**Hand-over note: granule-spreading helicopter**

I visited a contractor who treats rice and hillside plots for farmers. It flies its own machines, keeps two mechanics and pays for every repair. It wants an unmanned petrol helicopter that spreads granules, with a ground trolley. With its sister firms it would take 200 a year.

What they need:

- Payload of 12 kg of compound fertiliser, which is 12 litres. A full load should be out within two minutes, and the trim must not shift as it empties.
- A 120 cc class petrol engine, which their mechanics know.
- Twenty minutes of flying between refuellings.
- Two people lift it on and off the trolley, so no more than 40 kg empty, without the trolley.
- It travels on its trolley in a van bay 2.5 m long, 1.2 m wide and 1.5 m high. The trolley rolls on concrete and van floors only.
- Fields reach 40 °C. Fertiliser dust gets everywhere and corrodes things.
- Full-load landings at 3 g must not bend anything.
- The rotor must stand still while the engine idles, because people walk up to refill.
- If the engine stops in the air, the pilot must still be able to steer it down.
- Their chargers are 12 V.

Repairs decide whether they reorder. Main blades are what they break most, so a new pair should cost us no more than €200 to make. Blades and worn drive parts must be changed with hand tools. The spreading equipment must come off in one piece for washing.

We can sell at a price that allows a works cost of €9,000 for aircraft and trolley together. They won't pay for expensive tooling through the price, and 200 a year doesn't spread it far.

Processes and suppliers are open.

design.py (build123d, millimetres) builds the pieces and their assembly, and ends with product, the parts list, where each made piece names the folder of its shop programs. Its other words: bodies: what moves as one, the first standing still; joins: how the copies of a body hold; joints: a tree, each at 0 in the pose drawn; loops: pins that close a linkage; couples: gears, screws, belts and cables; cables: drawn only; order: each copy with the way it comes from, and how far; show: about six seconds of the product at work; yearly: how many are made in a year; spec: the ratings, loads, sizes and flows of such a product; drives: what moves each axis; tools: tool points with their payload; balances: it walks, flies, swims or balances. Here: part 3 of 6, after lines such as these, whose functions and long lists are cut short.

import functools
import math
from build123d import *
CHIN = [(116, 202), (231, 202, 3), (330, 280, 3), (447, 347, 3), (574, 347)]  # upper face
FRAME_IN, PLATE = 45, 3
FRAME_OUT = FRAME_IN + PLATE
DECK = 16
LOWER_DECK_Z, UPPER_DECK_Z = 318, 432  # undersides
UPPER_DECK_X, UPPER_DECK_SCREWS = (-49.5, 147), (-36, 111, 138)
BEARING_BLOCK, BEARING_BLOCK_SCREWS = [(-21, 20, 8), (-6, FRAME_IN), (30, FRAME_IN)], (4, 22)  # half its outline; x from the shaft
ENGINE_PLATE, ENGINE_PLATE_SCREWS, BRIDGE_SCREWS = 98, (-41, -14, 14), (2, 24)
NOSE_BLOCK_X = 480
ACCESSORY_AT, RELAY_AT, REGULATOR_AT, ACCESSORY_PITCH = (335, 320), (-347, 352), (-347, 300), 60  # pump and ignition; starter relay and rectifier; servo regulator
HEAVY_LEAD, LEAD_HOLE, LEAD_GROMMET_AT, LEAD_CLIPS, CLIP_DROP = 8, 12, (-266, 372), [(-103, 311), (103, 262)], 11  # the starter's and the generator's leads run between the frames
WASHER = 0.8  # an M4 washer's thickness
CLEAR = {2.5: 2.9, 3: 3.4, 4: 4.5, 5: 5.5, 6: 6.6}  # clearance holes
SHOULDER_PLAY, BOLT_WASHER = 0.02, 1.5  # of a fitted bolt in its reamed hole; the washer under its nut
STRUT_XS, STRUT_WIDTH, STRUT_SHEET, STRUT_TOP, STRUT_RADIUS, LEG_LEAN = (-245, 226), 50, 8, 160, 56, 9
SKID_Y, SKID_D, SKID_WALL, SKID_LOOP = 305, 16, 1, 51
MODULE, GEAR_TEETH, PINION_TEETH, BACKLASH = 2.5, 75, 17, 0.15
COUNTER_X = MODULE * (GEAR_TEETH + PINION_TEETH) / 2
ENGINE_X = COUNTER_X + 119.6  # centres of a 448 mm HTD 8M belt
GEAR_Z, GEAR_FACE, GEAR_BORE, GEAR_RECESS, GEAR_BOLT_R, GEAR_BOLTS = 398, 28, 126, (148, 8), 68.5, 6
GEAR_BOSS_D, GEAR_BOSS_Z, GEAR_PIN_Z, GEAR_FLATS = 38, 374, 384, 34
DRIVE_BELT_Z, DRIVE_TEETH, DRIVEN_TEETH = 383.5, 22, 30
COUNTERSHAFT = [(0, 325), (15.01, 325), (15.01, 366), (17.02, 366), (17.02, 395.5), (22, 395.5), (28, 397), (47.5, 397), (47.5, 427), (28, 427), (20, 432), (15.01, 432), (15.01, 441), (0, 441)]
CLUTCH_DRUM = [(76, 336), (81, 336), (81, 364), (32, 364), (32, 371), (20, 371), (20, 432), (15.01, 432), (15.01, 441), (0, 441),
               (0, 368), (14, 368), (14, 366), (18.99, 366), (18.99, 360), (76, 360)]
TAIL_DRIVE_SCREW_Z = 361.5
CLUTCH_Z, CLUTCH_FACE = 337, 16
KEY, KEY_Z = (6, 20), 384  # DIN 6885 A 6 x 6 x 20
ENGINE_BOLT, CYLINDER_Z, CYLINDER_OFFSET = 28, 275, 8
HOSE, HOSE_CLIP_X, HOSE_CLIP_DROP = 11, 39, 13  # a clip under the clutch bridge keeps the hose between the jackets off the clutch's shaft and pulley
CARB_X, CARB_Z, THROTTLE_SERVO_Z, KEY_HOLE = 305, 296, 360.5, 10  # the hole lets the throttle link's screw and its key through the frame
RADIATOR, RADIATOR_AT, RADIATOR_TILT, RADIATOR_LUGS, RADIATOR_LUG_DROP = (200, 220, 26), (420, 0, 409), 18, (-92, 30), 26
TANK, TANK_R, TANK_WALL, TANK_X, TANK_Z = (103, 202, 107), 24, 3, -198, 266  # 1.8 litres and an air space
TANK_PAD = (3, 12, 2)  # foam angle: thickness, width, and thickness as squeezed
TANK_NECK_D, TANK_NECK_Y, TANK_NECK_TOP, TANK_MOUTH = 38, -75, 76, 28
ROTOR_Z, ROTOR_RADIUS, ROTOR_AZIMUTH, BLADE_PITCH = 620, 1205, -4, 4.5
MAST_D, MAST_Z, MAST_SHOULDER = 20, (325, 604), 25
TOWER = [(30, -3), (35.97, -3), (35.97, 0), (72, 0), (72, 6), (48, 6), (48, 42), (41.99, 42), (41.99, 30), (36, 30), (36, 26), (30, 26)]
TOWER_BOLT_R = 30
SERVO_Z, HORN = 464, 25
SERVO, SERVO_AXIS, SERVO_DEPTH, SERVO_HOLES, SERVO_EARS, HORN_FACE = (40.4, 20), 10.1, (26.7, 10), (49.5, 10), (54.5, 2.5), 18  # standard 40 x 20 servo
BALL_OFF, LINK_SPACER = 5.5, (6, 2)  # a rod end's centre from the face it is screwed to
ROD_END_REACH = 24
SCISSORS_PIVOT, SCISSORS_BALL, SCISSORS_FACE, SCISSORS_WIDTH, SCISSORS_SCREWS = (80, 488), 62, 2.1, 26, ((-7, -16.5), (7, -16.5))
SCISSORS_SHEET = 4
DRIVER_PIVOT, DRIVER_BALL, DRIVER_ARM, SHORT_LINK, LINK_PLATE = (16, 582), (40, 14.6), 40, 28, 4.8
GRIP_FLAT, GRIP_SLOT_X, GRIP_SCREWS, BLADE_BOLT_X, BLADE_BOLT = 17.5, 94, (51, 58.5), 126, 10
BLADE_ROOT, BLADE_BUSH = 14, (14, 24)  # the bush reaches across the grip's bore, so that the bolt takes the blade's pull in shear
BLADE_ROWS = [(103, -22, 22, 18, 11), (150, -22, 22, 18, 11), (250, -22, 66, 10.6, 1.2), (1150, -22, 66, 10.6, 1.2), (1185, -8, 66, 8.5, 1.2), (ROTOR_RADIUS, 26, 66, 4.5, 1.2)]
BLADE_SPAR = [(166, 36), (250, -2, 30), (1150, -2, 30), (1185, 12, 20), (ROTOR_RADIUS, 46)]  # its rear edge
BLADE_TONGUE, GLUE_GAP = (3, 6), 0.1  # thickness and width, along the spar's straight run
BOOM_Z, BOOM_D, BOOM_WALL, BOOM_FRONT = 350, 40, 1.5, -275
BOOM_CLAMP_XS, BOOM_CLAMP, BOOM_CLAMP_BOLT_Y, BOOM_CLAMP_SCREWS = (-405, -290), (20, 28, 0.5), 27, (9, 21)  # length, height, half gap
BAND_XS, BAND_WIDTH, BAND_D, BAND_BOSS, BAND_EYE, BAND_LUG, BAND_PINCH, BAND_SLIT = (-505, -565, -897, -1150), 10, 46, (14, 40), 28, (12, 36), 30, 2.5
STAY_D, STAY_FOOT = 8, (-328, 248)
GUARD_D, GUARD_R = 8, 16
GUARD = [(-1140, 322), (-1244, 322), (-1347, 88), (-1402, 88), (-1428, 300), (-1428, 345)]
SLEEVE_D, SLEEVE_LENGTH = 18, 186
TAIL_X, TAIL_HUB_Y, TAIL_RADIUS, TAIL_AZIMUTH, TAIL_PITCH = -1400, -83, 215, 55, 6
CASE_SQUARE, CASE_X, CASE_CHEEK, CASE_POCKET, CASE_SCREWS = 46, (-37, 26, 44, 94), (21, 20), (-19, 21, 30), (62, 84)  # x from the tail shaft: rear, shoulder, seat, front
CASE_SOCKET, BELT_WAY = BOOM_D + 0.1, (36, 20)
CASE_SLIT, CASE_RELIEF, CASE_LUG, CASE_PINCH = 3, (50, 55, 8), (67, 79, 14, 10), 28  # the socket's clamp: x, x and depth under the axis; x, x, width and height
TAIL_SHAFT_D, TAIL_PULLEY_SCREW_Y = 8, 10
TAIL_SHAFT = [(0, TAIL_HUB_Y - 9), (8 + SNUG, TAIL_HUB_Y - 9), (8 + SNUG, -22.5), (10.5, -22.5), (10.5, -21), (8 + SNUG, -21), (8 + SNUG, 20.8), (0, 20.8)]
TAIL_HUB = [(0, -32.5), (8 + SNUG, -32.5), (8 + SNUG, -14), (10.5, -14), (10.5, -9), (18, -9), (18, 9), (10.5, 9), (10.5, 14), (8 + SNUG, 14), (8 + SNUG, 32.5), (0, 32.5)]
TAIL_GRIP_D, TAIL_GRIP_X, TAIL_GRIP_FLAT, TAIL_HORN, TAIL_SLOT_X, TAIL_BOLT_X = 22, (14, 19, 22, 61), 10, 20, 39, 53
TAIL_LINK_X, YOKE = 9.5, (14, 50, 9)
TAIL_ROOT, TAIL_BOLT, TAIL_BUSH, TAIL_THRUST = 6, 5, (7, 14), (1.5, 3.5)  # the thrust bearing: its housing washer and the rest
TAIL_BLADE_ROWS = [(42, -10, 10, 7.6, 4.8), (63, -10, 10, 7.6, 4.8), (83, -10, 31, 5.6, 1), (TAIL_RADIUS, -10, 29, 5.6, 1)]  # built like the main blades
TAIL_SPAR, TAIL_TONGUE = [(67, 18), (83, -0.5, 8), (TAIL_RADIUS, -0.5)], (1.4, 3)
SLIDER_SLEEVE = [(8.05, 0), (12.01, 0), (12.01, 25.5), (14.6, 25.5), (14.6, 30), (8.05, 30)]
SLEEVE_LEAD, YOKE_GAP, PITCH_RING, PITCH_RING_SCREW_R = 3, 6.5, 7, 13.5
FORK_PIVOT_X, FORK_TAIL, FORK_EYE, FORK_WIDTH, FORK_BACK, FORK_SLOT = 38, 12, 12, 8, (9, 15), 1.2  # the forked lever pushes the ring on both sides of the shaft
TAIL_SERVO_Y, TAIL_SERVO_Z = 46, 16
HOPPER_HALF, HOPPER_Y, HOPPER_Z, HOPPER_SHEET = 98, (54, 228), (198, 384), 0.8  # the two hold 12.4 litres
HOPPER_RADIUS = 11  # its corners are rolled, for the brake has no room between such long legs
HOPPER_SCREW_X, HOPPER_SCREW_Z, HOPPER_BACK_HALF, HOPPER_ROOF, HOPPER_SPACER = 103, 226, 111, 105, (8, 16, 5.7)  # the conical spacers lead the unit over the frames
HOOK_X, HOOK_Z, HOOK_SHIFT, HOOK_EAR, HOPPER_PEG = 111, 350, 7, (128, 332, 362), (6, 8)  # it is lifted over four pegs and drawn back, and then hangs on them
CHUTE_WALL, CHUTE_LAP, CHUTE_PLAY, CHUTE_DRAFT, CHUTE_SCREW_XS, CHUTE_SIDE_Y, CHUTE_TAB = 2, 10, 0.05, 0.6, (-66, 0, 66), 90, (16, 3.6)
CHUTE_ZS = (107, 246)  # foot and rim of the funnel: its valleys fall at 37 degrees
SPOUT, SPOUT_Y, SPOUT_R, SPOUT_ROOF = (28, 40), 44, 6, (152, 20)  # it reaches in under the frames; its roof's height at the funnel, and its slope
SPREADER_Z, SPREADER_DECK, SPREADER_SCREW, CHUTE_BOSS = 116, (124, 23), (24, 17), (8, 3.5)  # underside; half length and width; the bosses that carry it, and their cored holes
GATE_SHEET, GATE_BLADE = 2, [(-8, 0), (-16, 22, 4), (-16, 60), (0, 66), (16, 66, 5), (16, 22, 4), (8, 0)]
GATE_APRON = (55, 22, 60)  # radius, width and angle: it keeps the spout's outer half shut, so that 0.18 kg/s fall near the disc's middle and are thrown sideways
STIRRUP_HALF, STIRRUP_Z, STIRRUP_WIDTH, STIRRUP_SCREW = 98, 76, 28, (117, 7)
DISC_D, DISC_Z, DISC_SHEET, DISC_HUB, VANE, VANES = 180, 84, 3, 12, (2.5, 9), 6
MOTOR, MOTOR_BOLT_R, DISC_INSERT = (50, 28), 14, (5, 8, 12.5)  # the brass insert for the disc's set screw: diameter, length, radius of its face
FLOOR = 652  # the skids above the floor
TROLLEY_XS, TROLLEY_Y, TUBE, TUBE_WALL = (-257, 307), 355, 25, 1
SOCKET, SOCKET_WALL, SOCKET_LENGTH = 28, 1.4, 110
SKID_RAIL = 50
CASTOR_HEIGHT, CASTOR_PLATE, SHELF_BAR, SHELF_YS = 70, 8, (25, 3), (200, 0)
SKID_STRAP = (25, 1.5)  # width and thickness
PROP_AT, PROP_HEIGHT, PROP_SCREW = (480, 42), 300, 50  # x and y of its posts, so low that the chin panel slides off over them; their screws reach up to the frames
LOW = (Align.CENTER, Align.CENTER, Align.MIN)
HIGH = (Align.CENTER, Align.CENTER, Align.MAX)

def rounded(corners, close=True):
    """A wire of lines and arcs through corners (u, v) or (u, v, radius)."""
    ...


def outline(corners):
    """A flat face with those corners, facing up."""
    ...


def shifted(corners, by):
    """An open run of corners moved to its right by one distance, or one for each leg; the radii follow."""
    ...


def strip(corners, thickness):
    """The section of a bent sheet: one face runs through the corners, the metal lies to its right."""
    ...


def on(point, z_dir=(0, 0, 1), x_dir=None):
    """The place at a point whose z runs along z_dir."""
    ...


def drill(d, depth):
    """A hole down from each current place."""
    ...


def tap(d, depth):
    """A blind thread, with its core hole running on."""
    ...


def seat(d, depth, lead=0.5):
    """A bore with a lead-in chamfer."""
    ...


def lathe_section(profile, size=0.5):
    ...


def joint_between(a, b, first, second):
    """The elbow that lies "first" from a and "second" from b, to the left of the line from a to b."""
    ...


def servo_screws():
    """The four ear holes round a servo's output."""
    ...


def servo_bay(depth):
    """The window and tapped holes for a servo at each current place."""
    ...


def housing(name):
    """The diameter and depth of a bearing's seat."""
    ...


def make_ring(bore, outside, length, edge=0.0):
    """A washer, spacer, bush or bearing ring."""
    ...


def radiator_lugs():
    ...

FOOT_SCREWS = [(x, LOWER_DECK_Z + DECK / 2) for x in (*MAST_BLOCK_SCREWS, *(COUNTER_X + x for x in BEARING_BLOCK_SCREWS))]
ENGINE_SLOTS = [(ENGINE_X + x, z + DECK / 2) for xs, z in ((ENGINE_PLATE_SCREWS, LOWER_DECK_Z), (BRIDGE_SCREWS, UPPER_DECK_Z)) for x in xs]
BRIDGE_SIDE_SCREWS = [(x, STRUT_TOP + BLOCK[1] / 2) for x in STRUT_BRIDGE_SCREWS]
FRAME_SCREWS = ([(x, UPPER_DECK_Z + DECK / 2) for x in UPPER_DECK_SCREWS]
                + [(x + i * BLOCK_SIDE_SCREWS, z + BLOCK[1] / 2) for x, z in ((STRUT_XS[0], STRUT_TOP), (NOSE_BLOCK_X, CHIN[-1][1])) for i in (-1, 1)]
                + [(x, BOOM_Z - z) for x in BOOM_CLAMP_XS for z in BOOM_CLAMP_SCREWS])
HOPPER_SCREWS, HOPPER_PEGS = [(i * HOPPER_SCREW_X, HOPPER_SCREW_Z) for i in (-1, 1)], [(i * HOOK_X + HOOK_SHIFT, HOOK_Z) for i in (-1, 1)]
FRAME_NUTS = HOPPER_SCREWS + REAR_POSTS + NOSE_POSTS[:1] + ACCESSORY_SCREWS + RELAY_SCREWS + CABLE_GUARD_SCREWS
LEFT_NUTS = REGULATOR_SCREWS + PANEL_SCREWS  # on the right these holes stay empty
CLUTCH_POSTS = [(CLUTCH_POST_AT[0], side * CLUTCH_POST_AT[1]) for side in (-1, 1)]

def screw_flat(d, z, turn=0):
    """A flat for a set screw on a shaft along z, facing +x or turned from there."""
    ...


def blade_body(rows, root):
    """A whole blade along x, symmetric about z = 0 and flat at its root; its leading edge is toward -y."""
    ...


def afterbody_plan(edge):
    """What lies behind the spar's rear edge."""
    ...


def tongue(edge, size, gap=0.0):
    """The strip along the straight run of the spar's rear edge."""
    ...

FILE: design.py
def make_spar(rows, root, edge, size, bolt_x, bush):
    """The nose of a blade with its root, whose end is round about the bolt, so that the blade folds."""
    radius = bolt_x - rows[0][0]
    with BuildPart(mode=Mode.PRIVATE) as rebate:
        extrude(afterbody_plan(edge), root, both=True)
        add(tongue(edge, size), mode=Mode.SUBTRACT)
    with BuildPart() as spar:
        add(blade_body(rows, root))
        add(rebate.part, mode=Mode.SUBTRACT)
        with BuildSketch():
            with Locations((bolt_x, 0)):
                Rectangle(radius + 1, 3 * radius, align=(Align.MAX, Align.CENTER))
                Circle(radius - 0.2, mode=Mode.SUBTRACT)
                Circle(bush / 2 + GLUE_GAP / 2)
        extrude(amount=root, both=True, mode=Mode.SUBTRACT)
    return spar.part


def make_afterbody(rows, root, edge, size):
    with BuildPart() as afterbody:
        add(blade_body(rows, root))
        extrude(afterbody_plan(edge), root, both=True, mode=Mode.INTERSECT)
        add(tongue(edge, size, GLUE_GAP), mode=Mode.SUBTRACT)
    return afterbody.part


@functools.cache
def make_main_blade():
    return make_spar(BLADE_ROWS, BLADE_ROOT, BLADE_SPAR, BLADE_TONGUE, BLADE_BOLT_X, BLADE_BUSH[0])


@functools.cache
def make_blade_afterbody():
    return make_afterbody(BLADE_ROWS, BLADE_ROOT, BLADE_SPAR, BLADE_TONGUE)


@functools.cache
def make_flat_link(length, first, second, eyes=(12, 12)):
    """A link from x = 0 to length, with those two holes."""
    with BuildPart() as link:
        with BuildSketch() as plan:
            with Locations((length / 2, 0)):
                Rectangle(length, 7)
            for x, d in zip((0, length), eyes):
                with Locations((x, 0)):
                    Circle(d / 2)
            fillet([v for v in plan.vertices() if abs(abs(v.Y) - 3.5) < 0.01], 4)
        extrude(amount=LINK_PLATE / 2, both=True)
        for x, d in ((0, first), (length, second)):
            with Locations((x, 0, LINK_PLATE / 2)):
                drill(d, LINK_PLATE)
    return link.part


def make_driver_arm():
    return make_flat_link(DRIVER_ARM, 5.02, 4)


def make_short_link():
    return make_flat_link(SHORT_LINK, 5.02, 11.92, (11, 16))


# ---- Boom and tail
TAIL_BALL = (Rot(-TAIL_PITCH, 0, 0) * Pos(TAIL_LINK_X, -TAIL_HORN, 0)).position
YOKE_Y = TAIL_HUB_Y + TAIL_BALL.Z + math.sqrt(SHORT_LINK ** 2 - (TAIL_HORN + TAIL_BALL.Y) ** 2)
PITCH_RING_Y = YOKE_Y + YOKE[2] / 2 + YOKE_GAP  # its outer face
FORK_Y = PITCH_RING_Y + PITCH_RING / 2
PUSHROD = TAIL_SERVO_Y - FORK_Y
BOOM_REAR = TAIL_X + CASE_X[2]


def make_tail_pushrod():
    return make_flat_link(PUSHROD, 5.02, 5.02)


def make_boom():
    with BuildPart() as boom:
        with BuildSketch(Plane.YZ.offset(BOOM_REAR)):
            Circle(BOOM_D / 2)
            Circle(BOOM_D / 2 - BOOM_WALL, mode=Mode.SUBTRACT)
        extrude(amount=BOOM_FRONT - BOOM_REAR)
        with Locations(*[on((TAIL_X + x, BOOM_D / 2, 0), (0, 1, 0)) for x in CASE_SCREWS]):
            drill(4.2, BOOM_D)
    return boom.part


@functools.cache
def make_boom_band():
    """Round the boom, whose axis is its z; the boss toward +y, the pinch lug toward -y."""
    with BuildPart() as band:
        with BuildSketch() as front:
            Circle(BAND_D / 2)
            Rectangle(*BAND_BOSS, align=(Align.CENTER, Align.MIN))
            Rectangle(*BAND_LUG, align=(Align.CENTER, Align.MAX))
            fillet([v for v in front.vertices() if abs(math.hypot(v.X, v.Y) - BAND_D / 2) < 0.01 and abs(v.Y) > 1], 4.5)
            Circle(BOOM_D / 2, mode=Mode.SUBTRACT)
            Rectangle(BAND_SLIT, BAND_LUG[1], align=(Align.CENTER, Align.MAX), mode=Mode.SUBTRACT)
            with Locations((0, BAND_EYE)):
                Circle(GUARD_D / 2 + 0.05, mode=Mode.SUBTRACT)
        extrude(amount=BAND_WIDTH / 2, both=True)
        with Locations(on((0, BAND_BOSS[1], 0), (0, 1, 0))):
            drill(4, BAND_BOSS[1] - BAND_EYE)
        with Locations(on((BAND_LUG[0] / 2, -BAND_PINCH, 0), (1, 0, 0))):
            drill(CLEAR[4], BAND_LUG[0])
    return band.part


def stay_ends(side):
    return Vector(BAND_XS[2], side * (BAND_LUG[0] / 2 + BALL_OFF), BOOM_Z - BAND_PINCH), Vector(STAY_FOOT[0], side * (FRAME_OUT + WASHER + BALL_OFF), STAY_FOOT[1])


STAY_LENGTH = (stay_ends(1)[1] - stay_ends(1)[0]).length - 2 * ROD_END_REACH


@functools.cache
def make_boom_stay():
    with BuildPart() as stay:
        Cylinder(STAY_D / 2, STAY_LENGTH, align=LOW)
        with Locations(on((0, 0, 0), (0, 0, -1)), on((0, 0, STAY_LENGTH))):
            tap(4, 12)
    return stay.part


def make_tail_guard():
    with BuildPart() as guard:
        path = Plane.XZ * rounded([(x, z, GUARD_R) for x, z in GUARD], False)
        with BuildSketch(Plane.YZ.offset(GUARD[0][0])):
            with Locations((0, GUARD[0][1])):
                Circle(GUARD_D / 2)
        sweep(path=path)
    return guard.part


def make_guard_sleeve():
    return make_ring(GUARD_D, SLEEVE_D, SLEEVE_LENGTH)


def make_tail_case():
    """Its origin is where the tail shaft crosses the boom's axis."""
    (rear, shoulder, bottom, front), (cheek, rise), (pocket_rear, pocket_front, pocket) = CASE_X, CASE_CHEEK, CASE_POCKET
    with BuildPart() as case:
        with Locations((shoulder, 0, 0)):
            Box(front - shoulder, CASE_SQUARE, CASE_SQUARE, align=(Align.MIN, Align.CENTER, Align.CENTER))
        with BuildSketch():
            add(outline([(rear, -cheek, 8), (shoulder, -cheek), (shoulder, cheek), (rear, cheek, 8)]))
            with Locations(((pocket_rear + pocket_front) / 2, 0)):
                RectangleRounded(pocket_front - pocket_rear, pocket, 4.5, mode=Mode.SUBTRACT)
        extrude(amount=rise, both=True)
        with BuildSketch() as lug:  # the pitch fork's pivot
            with Locations((FORK_PIVOT_X, (FORK_Y - CASE_SQUARE / 4) / 2)):
                SlotCenterToCenter(-FORK_Y - CASE_SQUARE / 4, FORK_EYE, rotation=90)
            with Locations((shoulder, 0)):
                Rectangle(front - shoulder, CASE_SQUARE, align=(Align.MIN, Align.CENTER))
            fillet([v for v in lug.vertices() if abs(abs(v.X - FORK_PIVOT_X) - FORK_EYE / 2) < 0.01 and abs(v.Y + CASE_SQUARE / 2) < 0.01], 5.5)
        extrude(amount=CASE_SQUARE / 2, both=True)
        with Locations(*[on((FORK_PIVOT_X, FORK_Y, side * CASE_SQUARE / 2), (0, 0, side)) for side in (-1, 1)]):
            tap(4, 8)
        with Locations(((CASE_LUG[0] + CASE_LUG[1]) / 2, 0, -CASE_SQUARE / 2)):
            Box(CASE_LUG[1] - CASE_LUG[0], *CASE_LUG[2:], align=HIGH)
        with Locations(on((front, 0, 0), (1, 0, 0))):
            seat(CASE_SOCKET, front - bottom)
        with BuildSketch(Plane.YZ.offset(bottom)):
            SlotOverall(*BELT_WAY, rotation=90)
        extrude(amount=pocket_front - bottom - 5, mode=Mode.SUBTRACT)
        with Locations((CASE_RELIEF[0], 0, -CASE_RELIEF[2])):
            Box(CASE_RELIEF[1] - CASE_RELIEF[0], CASE_SQUARE, CASE_SQUARE, align=(Align.MIN, Align.CENTER, Align.MAX), mode=Mode.SUBTRACT)
            Box(front, CASE_SLIT, CASE_SQUARE, align=(Align.MIN, Align.CENTER, Align.MAX), mode=Mode.SUBTRACT)
        with Locations(on(((CASE_LUG[0] + CASE_LUG[1]) / 2, CASE_LUG[2] / 2, -CASE_PINCH), (0, 1, 0))):
            drill(CLEAR[4], CASE_LUG[2])
        with Locations(*[on((0, side * cheek, 0), (0, side, 0)) for side in (-1, 1)]):
            seat(*housing("688"))
            drill(13, cheek)
        with Locations(*[on((x, CASE_SQUARE / 2, 0), (0, 1, 0)) for x in CASE_SCREWS]):
            drill(CLEAR[4], CASE_SQUARE)
        with Locations((GUARD[-1][0] - TAIL_X, 0, rise)):
            drill(GUARD_D + 0.1, 2 * rise)
        with Locations(on((rear, 0, -10), (-1, 0, 0))):
            drill(4, GUARD[-1][0] - TAIL_X - rear)
    return case.part


def make_tail_shaft():
    with BuildPart() as shaft:
        revolve(lathe_section(TAIL_SHAFT, size=0.3))
        screw_flat(TAIL_SHAFT_D, TAIL_HUB_Y, 90)
        screw_flat(TAIL_SHAFT_D, TAIL_PULLEY_SCREW_Y)
        with Locations((0, 0, TAIL_SHAFT[-1][1])):
            tap(4, 9)  # the end screw draws both bearings and the pulley against the collar
    return shaft.part


def make_tail_hub():
    """Turned about z; the tail shaft passes along its x."""
    radius, end = TAIL_HUB[5][0] / 2, TAIL_HUB[-1][1]
    with BuildPart() as hub:
        revolve(lathe_section(TAIL_HUB, size=0.3))
        with Locations(on((radius, 0, 0), (1, 0, 0))):
            drill(TAIL_SHAFT_D + 0.02, 2 * radius)
        with Locations(on((0, radius, 0), (0, 1, 0))):
            drill(4, radius)
        with Locations(*[on((0, 0, side * end), (0, 0, side)) for side in (-1, 1)]):
            tap(4, 9)
    return hub.part


@functools.cache
def make_tail_grip():
    start, inner, web, end = TAIL_GRIP_X
    with BuildPart() as grip:
        with BuildSketch(Plane.YZ.offset(start)) as horn:
            Circle(TAIL_GRIP_D / 2)
            with Locations((-TAIL_HORN / 2, 0)):
                SlotCenterToCenter(TAIL_HORN, 9)
            fillet([v for v in horn.vertices() if abs(math.hypot(v.X, v.Y) - TAIL_GRIP_D / 2) < 0.01 and v.X < 0], 5.5)
        extrude(amount=web - start)
        with BuildSketch(Plane.YZ.offset(web)):
            Circle(TAIL_GRIP_D / 2)
        extrude(amount=end - web)
        with Locations(on((start, 0, 0), (-1, 0, 0))):
            seat(housing("688")[0], inner - start)
            drill(12, web - start)
        with Locations(on((end, 0, 0), (1, 0, 0))):
            drill(housing("688")[0], end - web)
        with Locations(on((start, -TAIL_HORN, 0), (-1, 0, 0))):
            drill(4, web - start)
        with BuildSketch(Plane.XZ):
            with Locations((TAIL_SLOT_X + 20, 0)):
                SlotOverall(40, TAIL_ROOT + 0.1)
        extrude(amount=TAIL_GRIP_D / 2 + 1, both=True, mode=Mode.SUBTRACT)
        with Locations(*[(TAIL_BOLT_X + 2, 0, side * (TAIL_GRIP_FLAT + 1)) for side in (-1, 1)]):
            Box(16, 12, 2, mode=Mode.SUBTRACT)
        with Locations((TAIL_BOLT_X, 0, TAIL_GRIP_FLAT)):
            drill(TAIL_BOLT, 2 * TAIL_GRIP_FLAT)
    return grip.part


@functools.cache
def make_tail_blade():
    return make_spar(TAIL_BLADE_ROWS, TAIL_ROOT, TAIL_SPAR, TAIL_TONGUE, TAIL_BOLT_X, TAIL_BUSH[0])


@functools.cache
def make_tail_afterbody():
    return make_afterbody(TAIL_BLADE_ROWS, TAIL_ROOT, TAIL_SPAR, TAIL_TONGUE)


def make_slider_sleeve():
    with BuildPart() as sleeve:
        revolve(lathe_section(SLIDER_SLEEVE, size=0.3))
    return sleeve.part


def make_pitch_yoke():
    with BuildPart() as yoke:
        with BuildSketch() as plan:
            RectangleRounded(*YOKE[:2], 2)
            Circle(9)
            fillet([v for v in plan.vertices() if abs(math.hypot(v.X, v.Y) - 9) < 0.01 and abs(v.Y) > 1], 4.5)
        extrude(amount=YOKE[2] / 2, both=True)
        with Locations((0, 0, YOKE[2] / 2)):
            seat(11.95, YOKE[2], 0.3)
        with Locations(*[on((YOKE[0] / 2, side * TAIL_HORN, 0), (1, 0, 0)) for side in (-1, 1)]):
            drill(4, YOKE[0])
    return yoke.part


def make_pitch_ring():
    """Round the slider's bearing; its two posts, along y, take the fork's pins."""
    outside, width = housing("6801")
    rim, post = outside / 2 + 3, CASE_SQUARE / 2
    with BuildPart() as ring:
        with BuildSketch() as plan:
            RectangleRounded(2 * PITCH_RING_SCREW_R + FORK_WIDTH, 2 * rim, 9)
            Rectangle(FORK_WIDTH, 2 * post)
            fillet([v for v in plan.vertices() if abs(abs(v.Y) - rim) < 0.01 and abs(v.X) < FORK_WIDTH / 2 + 0.01], 4.2)
        extrude(amount=-PITCH_RING)
        with Locations(on((0, 0, -PITCH_RING), (0, 0, -1))):
            seat(outside, width, 0.3)
            drill(outside - 3, PITCH_RING)
            with GridLocations(2 * PITCH_RING_SCREW_R, 0, 2, 1):
                drill(2.5, PITCH_RING)
        with Locations(*[on((0, side * post, -PITCH_RING / 2), (0, side, 0)) for side in (-1, 1)]):
            tap(4, 8)
    return ring.part


def make_pitch_fork():
    """Its origin is on its pivot; the upper arm runs on behind the shaft to the pushrod's boss."""
    inner, top, end = CASE_SQUARE / 2 + 0.1, TAIL_SERVO_Z + HORN_FACE, -FORK_PIVOT_X - FORK_TAIL
    outer, back = inner + LINK_PLATE, FORK_BACK
    with BuildPart() as fork:
        with BuildSketch(Plane.XZ):
            add(outline([(back[1], -outer, 4), (back[1], outer, 4), (end + 6, outer, 1.6), (end + 6, top), (end - 5, top), (end - 5, inner), (back[0], inner, 3.2), (back[0], -inner, 3.2),
                         (-FORK_PIVOT_X - 7, -inner), (-FORK_PIVOT_X - 7, -outer)]))
        extrude(amount=FORK_WIDTH / 2 + 1, both=True)
        with BuildSketch():
            Circle(2.51)
            with Locations((-FORK_PIVOT_X - FORK_SLOT / 4, 0)):
                SlotCenterToCenter(FORK_SLOT, 5.05)
        extrude(amount=top, both=True, mode=Mode.SUBTRACT)
        with Locations((end, 0, top)):
            drill(4, top - inner)
    return fork.part


BRACKET_SECTION = [(CASE_SQUARE / 2, -10), (CASE_SQUARE / 2, TAIL_SERVO_Z, 2 * PLATE), (TAIL_SERVO_Y + 15, TAIL_SERVO_Z)]
TAIL_SERVO = Pos(HORN - FORK_TAIL, TAIL_SERVO_Y, TAIL_SERVO_Z) * Rot(0, 0, 180)


def make_tail_servo_bracket():
    """In the tail case's coordinates."""
    with BuildPart() as bracket:
        extrude(Plane.YZ.offset(-FORK_TAIL + 4) * strip(BRACKET_SECTION, PLATE), CASE_SCREWS[1] + FORK_TAIL + 3, dir=(1, 0, 0))
        with Locations(*[on((x, CASE_SQUARE / 2 + PLATE, 0), (0, 1, 0)) for x in CASE_SCREWS]):
            drill(CLEAR[4], PLATE)
        with Locations(on((0, CASE_SQUARE / 2 + PLATE, 0), (0, 1, 0))):
            drill(10, PLATE)  # round the tail shaft's end screw
        with Locations(TAIL_SERVO):
            servo_bay(PLATE)
    return bracket.part


# ---- Spreader; a hopper's pieces are drawn on the left side
CHUTE_SCREW_Z, CHUTE_TOP, CHUTE_INSET = HOPPER_Z[0] + CHUTE_TAB[0] / 2, CHUTE_ZS[1] + CHUTE_LAP, HOPPER_SHEET + CHUTE_PLAY
CHUTE_LEAN = math.tan(math.radians(CHUTE_DRAFT))
CHUTE_BACK = Plane((0, HOPPER_Y[0] + CHUTE_INSET, CHUTE_TOP), x_dir=(1, 0, 0), z_dir=(0, 1, CHUTE_LEAN))
CHUTE_ROOF = Plane(Pos(0, HOPPER_Y[0], SPOUT_ROOF[0]) * Rot(SPOUT_ROOF[1], 0, 0))
GATE_Z = SPREADER_Z + PLATE + SERVO_EARS[1] - HORN_FACE  # its upper face
HOPPER_TOP, STIRRUP_DROP = HOPPER_Z[1] + 2 * HOPPER_SHEET + 0.2, STIRRUP_Z + PLATE - SPREADER_Z
WALL_SECTION = [(-HOPPER_HALF, HOPPER_Y[0] + HOPPER_SHEET), (-HOPPER_HALF, HOPPER_Y[1], HOPPER_RADIUS), (HOPPER_HALF, HOPPER_Y[1], HOPPER_RADIUS), (HOPPER_HALF, HOPPER_Y[0] + HOPPER_SHEET)]
BACK_SECTION = [(HOPPER_Y[0], HOPPER_Z[0]), (HOPPER_Y[0], HOPPER_TOP, 2 * HOPPER_SHEET), (HOPPER_ROOF, HOPPER_TOP)]
STIRRUP_SECTION = [(-SPREADER_DECK[0], 0), (-STIRRUP_HALF, 0, 2 * PLATE), (-STIRRUP_HALF, STIRRUP_DROP, PLATE), (STIRRUP_HALF, STIRRUP_DROP, PLATE), (STIRRUP_HALF, 0, 2 * PLATE), (SPREADER_DECK[0], 0)]


def chute_screws():
    return [on((x, HOPPER_Y[1], CHUTE_SCREW_Z), (0, 1, 0)) for x in CHUTE_SCREW_XS] + [on((i * HOPPER_HALF, CHUTE_SIDE_Y, CHUTE_SCREW_Z), (i, 0, 0)) for i in (-1, 1)]


@functools.cache
def make_hopper_wall():
    with BuildPart() as wall:
        extrude(Plane.XY.offset(HOPPER_Z[0]) * strip(WALL_SECTION, HOPPER_SHEET), HOPPER_Z[1] - HOPPER_Z[0], dir=(0, 0, 1))
        with Locations(*chute_screws()):
            drill(CLEAR[4], HOPPER_SHEET)
    return wall.part


@functools.cache
def make_hopper_back():
    ear, low, high = HOOK_EAR
    half = [(HOPPER_BACK_HALF, HOPPER_Z[0]), (HOPPER_BACK_HALF, low - 16, 10), (ear, low, 6), (ear, high, 3), (HOPPER_HALF, high), (HOPPER_HALF, HOPPER_TOP)]
    with BuildPart() as back:
        extrude(Plane.YZ * strip(BACK_SECTION, HOPPER_SHEET), ear, both=True)
        with BuildSketch(Plane.XZ):
            add(outline(half + [(-x, *rest) for x, *rest in half[::-1]]))
            with Locations(*[(i * HOOK_X, HOOK_Z - 0.5) for i in (-1, 1)]):
                SlotCenterToCenter(2 * HOOK_SHIFT, HOPPER_PEG[0] + 1, mode=Mode.SUBTRACT)
                Rectangle(HOPPER_PEG[0] + 1.5, high - HOOK_Z + 1, align=(Align.CENTER, Align.MIN), mode=Mode.SUBTRACT)
            with Locations(*HOPPER_SCREWS):
                Circle(CLEAR[4] / 2, mode=Mode.SUBTRACT)
        extrude(amount=HOPPER_ROOF + 1, both=True, mode=Mode.INTERSECT)
    return back.part


def funnel(wall):
    """The funnel's outside, or its inside one wall further in."""
    (foot, rim), half, front, corner = CHUTE_ZS, HOPPER_HALF - CHUTE_INSET, HOPPER_Y[1] - CHUTE_INSET, HOPPER_RADIUS - CHUTE_INSET
    sections = [(foot + wall / 2, SPOUT[0] / 2, SPOUT_Y + SPOUT[1] / 2, SPOUT_R + 1, 1), (rim + wall / 2, half, front, corner, (CHUTE_LAP - wall / 2) * CHUTE_LEAN), (CHUTE_TOP, half, front, corner, 0)]
    wires = [Pos(0, 0, z) * rounded([(wall + less - x, 0), (x - wall - less, 0), *((i * (x - wall - less), y - wall - less, r - wall - less) for i in (1, -1))]) for z, x, y, r, less in sections]
    return Solid.make_loft(wires, ruled=True).split(CHUTE_BACK.offset(wall), Keep.TOP)


def spout(wall):
    """The spout's outside, which widens upward, or its inside, which narrows."""
    mouth = Pos(0, SPOUT_Y, GATE_Z + 0.8) * outline([(i * (SPOUT[0] / 2 - 0.8 * wall), j * (SPOUT[1] / 2 - 0.8 * wall), SPOUT_R - 0.8 * wall) for i, j in ((-1, -1), (1, -1), (1, 1), (-1, 1))])
    return Solid.extrude_taper(mouth, (0, 0, SPOUT_ROOF[0] - GATE_Z + 10), CHUTE_DRAFT if wall else -CHUTE_DRAFT).split(CHUTE_ROOF.offset(-wall), Keep.BOTTOM)


@functools.cache
def make_chute(drilled=True):
    (x, y), (boss, core), deck, rise = SPREADER_SCREW, CHUTE_BOSS, SPREADER_Z + PLATE, SPOUT_ROOF[0] - SPREADER_Z
    with BuildPart() as chute:
        with BuildSketch(Plane.XY.offset(deck)):  # the spout's roof runs on to two bosses
            add(outline([(x + 9, y - 4.6, 4.6), (SPOUT[0] / 2 - 1, SPOUT_Y + 6), (1 - SPOUT[0] / 2, SPOUT_Y + 6), (-x - 9, y - 4.6, 4.6)]))
        extrude(amount=rise)
        split(bisect_by=CHUTE_ROOF.offset(-CHUTE_WALL), keep=Keep.TOP)
        with BuildSketch(Plane.XY.offset(deck)):
            for i in (-1, 1):
                with Locations(Pos(i * x, y) * Rot(0, 0, i * 45)):
                    Circle(boss / 2)
                    Rectangle(0.6 * CHUTE_WALL, 2.3 * boss, align=(Align.CENTER, Align.MIN))
        extrude(amount=rise, taper=-CHUTE_DRAFT)
        split(bisect_by=CHUTE_ROOF, keep=Keep.BOTTOM)
        with Locations(*[(i * x, y, deck) for i in (-1, 1)]):
            Cone(core / 2, core / 2 - rise * CHUTE_LEAN, rise, align=LOW, mode=Mode.SUBTRACT)
        add([spout(0), funnel(0)])
        with BuildSketch(Plane.XY.offset(CHUTE_TOP)):  # tabs hang down to the hopper's screws, under the granules
            for at in chute_screws():
                out = at.z_axis.direction
                with Locations(Location(tuple(at.position - out * CHUTE_INSET)[:2], math.degrees(math.atan2(-out.X, out.Y)))):
                    Rectangle(*CHUTE_TAB, align=(Align.CENTER, Align.MAX))
        extrude(amount=HOPPER_Z[0] - CHUTE_TOP, taper=CHUTE_DRAFT)
        add([spout(CHUTE_WALL), funnel(CHUTE_WALL)], mode=Mode.SUBTRACT)
        if drilled:
            with Locations(*chute_screws()):
                drill(CLEAR[4], CHUTE_INSET + CHUTE_TAB[1])
    return chute.part


def make_spreader_deck():
    length, width = SPREADER_DECK
    with BuildPart() as deck:
        with BuildSketch():
            add(outline([(length, -14, 4), (length, 14, 4), (40, width, 20), (-40, width, 20), (-length, 14, 4), (-length, -14, 4), (-40, -width, 20), (40, -width, 20)]))
            with GridLocations(2 * SPREADER_SCREW[0], 2 * SPREADER_SCREW[1], 2, 2):
                Circle(CLEAR[4] / 2, mode=Mode.SUBTRACT)
            with GridLocations(2 * STIRRUP_SCREW[0], 2 * STIRRUP_SCREW[1], 2, 2):
                Circle(CLEAR[4] / 2, mode=Mode.SUBTRACT)
        extrude(amount=-PLATE)
        servo_bay(PLATE)
    return deck.part


def make_gate():
    with BuildPart() as gate:
        with BuildSketch():
            with PolarLocations(0, 2):
                add(outline(GATE_BLADE))
                SlotArc(Edge.make_circle(GATE_APRON[0], start_angle=90, end_angle=90 + GATE_APRON[2]), GATE_APRON[1])
            SlotCenterToCenter(2 * HORN, 16)
            Circle(CLEAR[3] / 2, mode=Mode.SUBTRACT)
            with Locations((HORN, 0)):
                Circle(CLEAR[4] / 2, mode=Mode.SUBTRACT)
        extrude(amount=GATE_SHEET)
    return gate.part


def make_stirrup():
    with BuildPart() as stirrup:
        extrude(Plane.XZ * strip(STIRRUP_SECTION, PLATE), STIRRUP_WIDTH / 2, both=True)
        with GridLocations(2 * STIRRUP_SCREW[0], 2 * STIRRUP_SCREW[1], 2, 2):
            drill(CLEAR[4], PLATE)
        with Locations((0, 0, STIRRUP_DROP)):
            drill(16.3, PLATE)
            with PolarLocations(MOTOR_BOLT_R, 4, 45):
                drill(CLEAR[3], PLATE)
    return stirrup.part


def make_spreader_disc():
    with BuildPart() as disc:
        Cylinder(DISC_D / 2, DISC_SHEET, align=LOW)
        Cone(22, 8, DISC_HUB, align=LOW)
        with PolarLocations((DISC_D / 2 + 24) / 2, VANES, 30):
            Box(DISC_D / 2 - 26, VANE[0], DISC_SHEET + VANE[1], align=LOW)
        with BuildSketch():
            Circle(3.01)
        extrude(amount=DISC_HUB, mode=Mode.SUBTRACT)
        with Locations(on((22, 0, DISC_HUB / 2), (1, 0, 0))):
            drill(DISC_INSERT[0], 22 - DISC_INSERT[2] + DISC_INSERT[1])
            drill(4.2, 22)
    return disc.part


# ---- Trolley
LEG_LENGTH = FLOOR - CASTOR_HEIGHT - CASTOR_PLATE
SIDE_RAIL, CROSS_RAIL = TROLLEY_XS[1] - TROLLEY_XS[0] - SOCKET, 2 * TROLLEY_Y - SOCKET
INNER_RAIL = TROLLEY_XS[1] - TROLLEY_XS[0] - TUBE


@functools.cache
def make_tube(width, height, wall, length):
    with BuildPart() as tube:
        with BuildSketch():
            RectangleRounded(width, height, wall + 0.5)
            RectangleRounded(width - 2 * wall, height - 2 * wall, 0.5, mode=Mode.SUBTRACT)
        extrude(amount=length)
    return tube.part


def make_trolley_leg():
    return make_tube(TUBE, TUBE, TUBE_WALL, LEG_LENGTH)


def make_leg_socket():
    return make_tube(SOCKET, SOCKET, SOCKET_WALL, SOCKET_LENGTH)


def make_side_rail():
    return make_tube(TUBE, TUBE, TUBE_WALL, SIDE_RAIL)


def make_cross_rail():
    return make_tube(TUBE, TUBE, TUBE_WALL, CROSS_RAIL)


def make_skid_rail():
    return make_tube(SKID_RAIL, TUBE, TUBE_WALL, INNER_RAIL)

@functools.cache
def make_shelf_bar():
    with BuildPart() as bar:
        Box(*SHELF_BAR, INNER_RAIL + 2 * TUBE, align=LOW)
    return bar.part


@functools.cache
def make_castor_plate():
    with BuildPart() as plate:
        with BuildSketch():
            RectangleRounded(SOCKET + 4, SOCKET + 4, 3)
            Circle(4, mode=Mode.SUBTRACT)
        extrude(amount=CASTOR_PLATE)
    return plate.part


def make_prop_arm():
    return make_tube(TUBE, TUBE, TUBE_WALL, PROP_AT[0] - TROLLEY_XS[1])


def make_prop_post():
    return make_tube(TUBE, TUBE, TUBE_WALL, PROP_HEIGHT)


@functools.cache
def make_prop_cap():
    with BuildPart() as cap:
        Box(TUBE, TUBE, CASTOR_PLATE, align=LOW)
        Cylinder(4, CASTOR_PLATE, align=LOW, mode=Mode.SUBTRACT)
    return cap.part


@functools.cache
def make_skid_strap():
    """Round a skid and the two rails under and beside it; its x runs outward from the skid, its y up from the rails' top."""
    width, thickness = SKID_STRAP
    radius, inner, outer = SKID_D / 2, SKID_Y + SKID_RAIL + SOCKET / 2 - TROLLEY_Y, TROLLEY_Y + TUBE / 2 - SKID_Y
    rest = radius ** 2 * (inner + outer) / (inner * outer - radius ** 2)
    top = joint_between((-inner, 0), (outer, 0), inner + rest, outer + rest)  # where the two runs that touch the skid would meet
    run = [(0, -TUBE), (outer, -TUBE, 1), (outer, 0, 1), (top.X, top.Y, radius), (-inner, 0, 1), (-inner, -TUBE, 1), (0, -TUBE)]
    with BuildPart() as strap:
        with BuildSketch():
            add(outline(shifted(run, thickness)[:-1]))
            add(outline(run[:-1]), mode=Mode.SUBTRACT)
        extrude(amount=width / 2, both=True)
    return strap.part


# ---- Places. Each call puts copies of a piece on a body and gives their names.
# Cap screws are class 12.9; every screw, stud and plain nut in a metal thread goes in with medium threadlocker, but for the prop's screws. 42CrMo4 is bought quenched and tempered.
AIR = Pos(0, 0, FLOOR)
AT, WAY, BODIES = {}, {}, {"airframe": []}
X, Y, Z = Vector(1, 0, 0), Vector(0, 1, 0), Vector(0, 0, 1)
SIDES = (-1, 1)  # right, left
JOINS, JOINTS, LOOPS = [], [], []


def place(piece, body, *places):
    names = []
    for at in places:
        AT.setdefault(piece, []).append(AIR * at)
        names.append(f"{piece}-{len(AT[piece])}")
        WAY[names[-1]] = at.z_axis.direction
    BODIES.setdefault(body, []).extend(names)
    return names


def point(at):
    return [round(v, 4) for v in (at.position if isinstance(at, Location) else Vector(at)) + Z * FLOOR]


def join(how, these, those):
    JOINS.extend([a, b, how] for a, b in zip(these, those * len(these) if len(those) == 1 else those))


def joint(name, kind, parent, at, axis=None, **more):
    JOINTS.append({"name": name, "type": kind, "on": parent, "moves": name, "at": point(at), "axis": list(at.z_axis.direction if axis is None else axis), **more})


def loop(first, second, at, **more):
    LOOPS.append({"between": [first, second], "at": point(at), "axis": list(at.z_axis.direction), **more})


def put(names, way=Z, travel=60):
    return [{"put": names, "from": [round(v, 6) for v in way], "travel": travel}]


def fit(*lists, sign=1, travel=None):
    """Steps for screws, nuts and the like, each of which comes along its own axis."""
    steps = []
    for names in lists:
        ways = {}
        for name in names:
            ways.setdefault(tuple(round(sign * v, 6) + 0.0 for v in WAY[name]), []).append(name)
        steps += [step for way, some in ways.items() for step in put(some, way, travel or 45)]
    return steps


def group(name, steps, way=None, travel=100, **more):
    return [{"group": name, "steps": steps}, {"put": ["@" + name], **({"from": [round(v, 6) for v in way], "travel": travel} if way else {}), **more}]


def bearing(size, at, shaft, shaft_body, housing, housing_body):
    inner, outer = place(f"Bearing {size} inner ring", shaft_body, at), place(f"Bearing {size} outer ring", housing_body, at)
    join("press", inner, shaft)
    join("press", outer, housing)
    return inner + outer


def servo(name, at, turn=0, from_behind=False, piece="Servo"):
    """A servo on its plate: its two parts, its steps, and the place on its horn's face where a link goes."""
    horn, out = at * Rot(0, 0, turn), at.z_axis.direction
    unit = place(piece, "airframe", at) + place(piece + " output", name, horn)
    screws = place("Servo screw", "airframe", *[at * (Pos(x, y) * Rot(180, 0, 0) if from_behind else Pos(x, y, SERVO_EARS[1])) for x, y in servo_screws()])
    steps = put(unit, -out if from_behind else out) + fit(screws, place("Servo horn", name, horn), travel=10)
    return unit, steps + ([] if from_behind else fit(place("Servo screw", name, horn * Pos(0, 0, HORN_FACE)))), horn * Pos(HORN, 0, HORN_FACE)


def rod_end(face, body, link, toward):
    """A rod end on a spacer: the spacer, the unit's two parts and the place of its eye."""
    centre = face * Pos(0, 0, BALL_OFF)
    way, axis = (toward - centre.position).normalized(), face.z_axis.direction
    eye = on(centre.position, axis - way * way.dot(axis), way)
    return place("Link spacer", body, face), place("Rod end", link, eye) + place("Rod end ball", body, centre), eye


def ball_link(name, rod, length, ends, side=1):
    """An adjustable link between two (face, body, screw) ends; gives its steps."""
    centres = [(face * Pos(0, 0, BALL_OFF)).position for face, _, _ in ends]
    made = [rod_end(face, body, name, other) for (face, body, _), other in zip(ends, centres[::-1])]
    way = (centres[1] - centres[0]).normalized()
    stud = place(rod, name, on((centres[0] + centres[1] + way * length) / 2, way))
    nuts = [place("Link lock nut", name, on(c + way * s * ROD_END_REACH, way * s)) for c, s in zip(centres, (1, -1))]
    screws = [place(screw, body, face * Pos(0, 0, BALL_OFF + 3.5))[0] for face, body, screw in ends]
    joint(name, "ball", ends[0][1], Pos(centres[0]), way)
    loop(name, ends[1][1], ends[1][0] * Pos(0, 0, BALL_OFF), type="ball")
    built = put(stud) + put(nuts[0], -way) + put(nuts[1], way) + put(made[0][1], -way) + put(made[1][1], way)
    out = ends[0][0].z_axis.direction
    return fit(made[0][0], made[1][0], travel=8) + group(name, built, way.cross(out).normalized() * side, 16) + fit(screws, travel=18)


def short_link(name, parent, pivot, face, body, screw):
    """A link hinged at pivot, with a ball joint on that face; gives its steps."""
    centre = face * Pos(0, 0, 4.5)
    at = on(pivot.position, pivot.z_axis.direction, centre.position - pivot.position)
    link, race, ball = place("Short link", name, at), place("Ball joint race", name, at * Pos(SHORT_LINK, 0, 0)), place("Ball joint ball", body, centre)
    join("press", race, link)
    joint(name, "hinge", parent, at)
    loop(name, body, centre, type="ball")
    spacer, screws = place("Link spacer", body, face), place("Pivot screw", parent, at * Pos(0, 0, 2.5)) + place(screw, body, face * Pos(0, 0, 7))
    side = at.y_axis.direction
    return fit(spacer, travel=4) + group(name, put(link) + put(race + ball, at.z_axis.direction), side if side.dot(OUTWARD[name]) > 0 else -side, 20) + fit(screws, travel=16)


def along_x(at, x, sign=1):
    return at * on((x, 0, 0), (sign, 0, 0))


def outside(spots, side, off=0.0):
    """Places on a side frame's outer face."""
    return [on((x, side * (FRAME_OUT + off), z), (0, side, 0)) for x, z in spots]


def inside(spots, side, off=0.0):
    """Places on its inner face."""
    return [on((x, side * (FRAME_IN - off), z), (0, -side, 0), X) for x, z in spots]


OUTWARD = {}
ROTOR = Rot(0, 0, ROTOR_AZIMUTH)
COUNTER = Pos(COUNTER_X, 0, 0) * Rot(0, 0, -ROTOR_AZIMUTH * GEAR_TEETH / PINION_TEETH)
ENGINE = Pos(ENGINE_X, 0, 0)
DECK_TOP, LOWER_TOP = UPPER_DECK_Z + DECK, LOWER_DECK_Z + DECK
joint("rotor", "hinge", "airframe", Pos(0, 0, ROTOR_Z), -Z)
joint("countershaft", "hinge", "airframe", Pos(COUNTER_X, 0, GEAR_Z))
joint("clutch", "hinge", "airframe", Pos(ENGINE_X, 0, DRIVE_BELT_Z))
joint("crankshaft", "hinge", "airframe", Pos(ENGINE_X, 0, CLUTCH_Z))

# Mast and reduction. They hang from the upper deck; the blocks under their feet go on last and come off first, which frees the tail belt and the engine with its belt.
upper_deck, mast_block = place("Upper deck", "airframe", Pos(0, 0, UPPER_DECK_Z)), place("Mast block", "airframe", Pos(0, 0, LOWER_DECK_Z))
counter_block, clutch_bridge = place("Bearing block", "airframe", Pos(COUNTER_X, 0, LOWER_DECK_Z)), place("Clutch bridge", "airframe", ENGINE * Pos(0, 0, DECK_TOP) * Rot(180, 0, 0))
THROTTLE = on((CARB_X, -16, CARB_Z), -Y, X)
engine = place("Engine", "airframe", ENGINE) + place("Crankshaft", "crankshaft", ENGINE) + place("Throttle lever", "throttle lever", THROTTLE)
mast, countershaft = place("Mast", "rotor", ROTOR), place("Countershaft", "countershaft", COUNTER)
drum, shoes = place("Clutch drum", "clutch", ENGINE), place("Clutch rotor", "crankshaft", ENGINE * Pos(0, 0, CLUTCH_Z))
drive_pulley, driven_pulley = place("Drive pulley", "clutch", ENGINE * Pos(0, 0, DRIVE_BELT_Z)), place("Driven pulley", "countershaft", COUNTER * Pos(0, 0, DRIVE_BELT_Z))
freewheels = place("Freewheel", "countershaft", COUNTER * Pos(0, 0, DRIVE_BELT_Z), COUNTER * Pos(0, 0, DRIVE_BELT_Z - 12))
tail_drive = place("Tail drive pulley", "countershaft", COUNTER * Pos(0, 0, BOOM_Z))
gear, gear_hub = place("Main gear", "rotor", ROTOR * Pos(0, 0, GEAR_Z)), place("Gear hub", "rotor", ROTOR * Pos(0, 0, GEAR_Z))
tower, collar = place("Tower", "airframe", Pos(0, 0, DECK_TOP)), place("Mast collar", "rotor", ROTOR * Pos(0, 0, DECK_TOP + TOWER[6][1]))
join("press", freewheels, countershaft)
join("press", freewheels, driven_pulley)


def cross_bolt(z, half):
    far = ROTOR * on((0, half, z), Y)
    return fit(place("Cross bolt", "rotor", ROTOR * on((0, -half, z), -Y)), place("Cross bolt washer", "rotor", far), place("Lock nut M5", "rotor", far * Pos(0, 0, BOLT_WASHER)))


def on_washers(screw, body, places):
    return fit(place("Washer M4", body, *places), place(screw, body, *[at * Pos(0, 0, WASHER) for at in places]))


REAR_SERVO = on((UPPER_DECK_X[0] - PLATE, -HORN, SERVO_Z), -X, -Y)
rear_servo, rear_servo_steps, rear_horn = servo("rear servo", REAR_SERVO, 180)
# Each of the mast's bearings is pressed by the ring that is being seated, against a shoulder.
ORDER = (put(upper_deck) + group("mast", put(mast) + put(bearing("6004", Pos(0, 0, UPPER_DECK_Z), mast, "rotor", upper_deck, "airframe"), -Z, 130), -Z, 190)
         + put(bearing("6002", COUNTER * Pos(0, 0, UPPER_DECK_Z), countershaft, "countershaft", upper_deck, "airframe"), -Z) + put(tower, Z, 170)
         + put(bearing("6004", Pos(0, 0, DECK_TOP + TOWER[8][1]), mast, "rotor", tower, "airframe"), Z, 140)
         + fit(place("Tower screw", "airframe", *[at * Pos(0, 0, DECK_TOP + TOWER[4][1]) for at in PolarLocations(TOWER_BOLT_R, 3)]))
         + put(place("Servo plate", "airframe", REAR_SERVO), -X)
         + fit(place("Frame screw", "airframe", *[on((UPPER_DECK_X[0] - PLATE, side * HORN, UPPER_DECK_Z + DECK / 2), -X) for side in SIDES]))
         + rear_servo_steps + put(place("Scissors bracket", "airframe", Pos(SCISSORS_PIVOT[0], 0, DECK_TOP)))
         + fit(place("Frame screw", "airframe", *[Pos(SCISSORS_PIVOT[0] + x, y, DECK_TOP + SCISSORS_SHEET) for x, y in SCISSORS_SCREWS]))
         + group("main gear", put(gear_hub) + put(gear) + on_washers("Gear screw", "rotor", [ROTOR * at * Pos(0, 0, GEAR_Z + GEAR_FACE) for at in PolarLocations(GEAR_BOLT_R, GEAR_BOLTS, 30)]), -Z, 130)
         + cross_bolt(GEAR_PIN_Z, GEAR_FLATS / 2)
         + put(collar, Z, 130) + fit(place("Set screw M4x6", "rotor", *[ROTOR * on((side * (MAST_D / 2 + 5.98), 0, DECK_TOP + TOWER[6][1] + 5.5), X * side) for side in SIDES]), travel=8)
         + group("countershaft", put(countershaft) + put(freewheels[:1], -Z, 80) + put(freewheels[1:], -Z, 80) + put(driven_pulley, -Z, 80) + put(tail_drive, -Z)
                 + fit(place("Set screw M4x5", "countershaft", COUNTER * on((12, 0, TAIL_DRIVE_SCREW_Z), X))), -Z, 130))
FOOT_PATH = [[0, 0, -45], [-60, 0, 0], [0, 0, -150]]
foot_steps = ([{"put": place("Countershaft spacer", "countershaft", COUNTER * Pos(0, 0, LOWER_TOP)), "path": FOOT_PATH}]
              + group("countershaft foot", put(counter_block) + put(bearing("6002", COUNTER * Pos(0, 0, COUNTERSHAFT[0][1]), countershaft, "countershaft", counter_block, "airframe")), path=FOOT_PATH)
              + group("mast foot", put(mast_block) + put(bearing("6002", Pos(0, 0, MAST_Z[0]), mast, "rotor", mast_block, "airframe")), -Z, 190)
              + fit(place("Frame screw", "airframe", *outside(FOOT_SCREWS, -1), *outside(FOOT_SCREWS, 1))))

# Engine and clutch: one unit with the drive belt, which goes in and out from below
post_ends = [[ENGINE * on((x, y, z), way) for x, y in CLUTCH_POSTS] for z, way in ((LOWER_DECK_Z, -Z), (DECK_TOP, Z))]
JACK = on((COUNTER_X + BEARING_BLOCK[-1][0] + 4, 0, LOWER_DECK_Z + DECK / 2), -X, Y)  # its head bears on the countershaft's block
HOSE_CLIP = ENGINE * on((HOSE_CLIP_X, 0, UPPER_DECK_Z), -Z, Y)
engine_steps = (put(place("Engine plate", "airframe", ENGINE * Pos(0, 0, LOWER_DECK_Z))) + put(place("Clutch post", "airframe", *[ENGINE * Pos(x, y, LOWER_TOP) for x, y in CLUTCH_POSTS]))
                + fit(place("Post screw", "airframe", *post_ends[0]))
                + group("jack", put(place("Jack bolt", "airframe", JACK)) + put(place("Jack nut", "airframe", on((ENGINE_X - ENGINE_PLATE / 2, 0, LOWER_DECK_Z + DECK / 2), -X, Y)), X), -X, 30)
                + put(engine, -Z, 80) + fit(place("Engine bolt", "airframe", *[ENGINE * Pos(i * ENGINE_BOLT, j * ENGINE_BOLT, LOWER_TOP - 6.5) for i in SIDES for j in SIDES]))
                + put(shoes) + fit(place("Crank nut", "crankshaft", ENGINE * Pos(0, 0, CLUTCH_Z + CLUTCH_FACE)))
                + group("clutch", put(drum) + put(bearing("698", ENGINE * Pos(0, 0, CLUTCH_DRUM[-1][1]), engine[1:2], "crankshaft", drum, "clutch"), -Z)
                        + fit(place("Pulley key", "clutch", ENGINE * on((0, 6.5, KEY_Z), Y, Z))) + put(drive_pulley, Z, 80)
                        + fit(place("Set screw M4x8", "clutch", ENGINE * on((18, 0, DRIVE_BELT_Z + 17.5), X))), Z, 110)
                + [{"put": place("Drive belt", "airframe", Pos(COUNTER_X, 0, DRIVE_BELT_Z)), "in_place": "threaded"}]  # endless, looped over the clutch's free end
                + group("clutch top", put(clutch_bridge) + put(bearing("6002", ENGINE * Pos(0, 0, UPPER_DECK_Z), drum, "clutch", clutch_bridge, "airframe"), -Z)
                        + fit(place("Hose clip", "airframe", HOSE_CLIP), place("Screw M4x8", "airframe", HOSE_CLIP * Pos(0, 0, 1.6))), Z)
                + fit(place("Post screw", "airframe", *post_ends[1])))

# Side frames and what lies between them
throttle_servo, throttle_steps, throttle_horn = servo("throttle", on((CARB_X, -FRAME_IN, THROTTLE_SERVO_Z), Y, -X), 180)
frames, frame_screws = [], []
for side in SIDES:
    frame = place("Side frame", "airframe", Pos(0, side * (FRAME_IN + PLATE / 2) + PLATE / 2, 0) * Rot(90, 0, 0))
    nuts = place("Clinch nut", "airframe", *[on((x, side * FRAME_IN, z), Y * -side) for x, z in FRAME_NUTS + LEFT_NUTS * (side > 0)])
    join("press", nuts, frame)
    frames.append(put(frame) + fit(nuts, place("Lead grommet", "airframe", *outside([LEAD_GROMMET_AT], side)), place("Washer M5", "airframe", *outside(HOPPER_PEGS, side)),
                                   place("Hopper peg", "airframe", *outside(HOPPER_PEGS, side, 1 + HOPPER_PEG[1])), place("Peg nut", "airframe", *inside(HOPPER_PEGS, side))))
    frame_screws.append(fit(place("Frame screw", "airframe", *outside(FRAME_SCREWS, side))))
blocks = place("Cross block", "airframe", Pos(STRUT_XS[0], 0, STRUT_TOP), Pos(NOSE_BLOCK_X, 0, CHIN[-1][1]))
saddles = place("Boom clamp", "airframe", *[Pos(x, 0, BOOM_Z) for x in BOOM_CLAMP_XS])
tank, cap = place("Fuel tank", "airframe", Pos(TANK_X, 0, TANK_Z)), place("Fuel cap", "airframe", Pos(TANK_X, TANK_NECK_Y, TANK_Z + TANK_NECK_TOP))
tank_pads = place("Tank pad", "airframe", *[on((TANK_X, side * (FRAME_IN - TANK_PAD[0]), TANK_Z), Y * side, X) for side in SIDES])
join("press", cap, tank)  # its own screw spreads it in the mouth
join("press", tank_pads, tank)
join("press", tank_pads, ["Side frame-1", "Side frame-2"])
radiator, radiator_seal = place("Radiator", "airframe", Pos(RADIATOR_AT) * Rot(0, RADIATOR_TILT, 0)), place("Radiator seal", "airframe", Pos())
join("glue", radiator_seal, radiator)
ORDER += (group("right frame", frames[0] + throttle_steps, -Y, 180) + put(blocks + saddles, Y, 100) + frame_screws[0]
          + group("fuel tank", put(tank) + [{"put": tank_pads, "in_place": "wound"}], Y, 200) + group("left frame", frames[1], Y, 180) + frame_screws[1] + put(cap)
          + group("engine", engine_steps, -Z, 300) + on_washers("Screw M4x14", "airframe", outside(ENGINE_SLOTS, -1) + outside(ENGINE_SLOTS, 1))
          + put(place("Strut bridge", "airframe", Pos(0, 0, STRUT_TOP)), -Z) + fit(place("Frame screw", "airframe", *outside(BRIDGE_SIDE_SCREWS, -1), *outside(BRIDGE_SIDE_SCREWS, 1))))
ORDER += ball_link("throttle link", "Throttle rod", 40, [(throttle_horn, "throttle", "Screw M4x14"), (THROTTLE * Pos(HORN, 0, 0), "throttle lever", "Frame screw")], -1)
ORDER += put(radiator, Z, 120) + fit(place("Frame screw", "airframe", *outside(radiator_lugs(), -1), *outside(radiator_lugs(), 1))) + put(radiator_seal)
joint("throttle", "hinge", "airframe", throttle_horn * Pos(-HORN, 0, 0), range=[-37.5, 37.5])
joint("throttle lever", "hinge", "airframe", THROTTLE)


def accessory(piece, spot, side):
    """A unit on a side frame's outer face, with its two screws."""
    at = on((spot[0], side * FRAME_OUT, spot[1]), Y * side, X)
    return put(place(piece, "airframe", at), Y * side) + fit(place("Screw M4x8", "airframe", *[at * Pos(i * ACCESSORY_PITCH / 2, 0, 3) for i in SIDES]))


side_servos = []
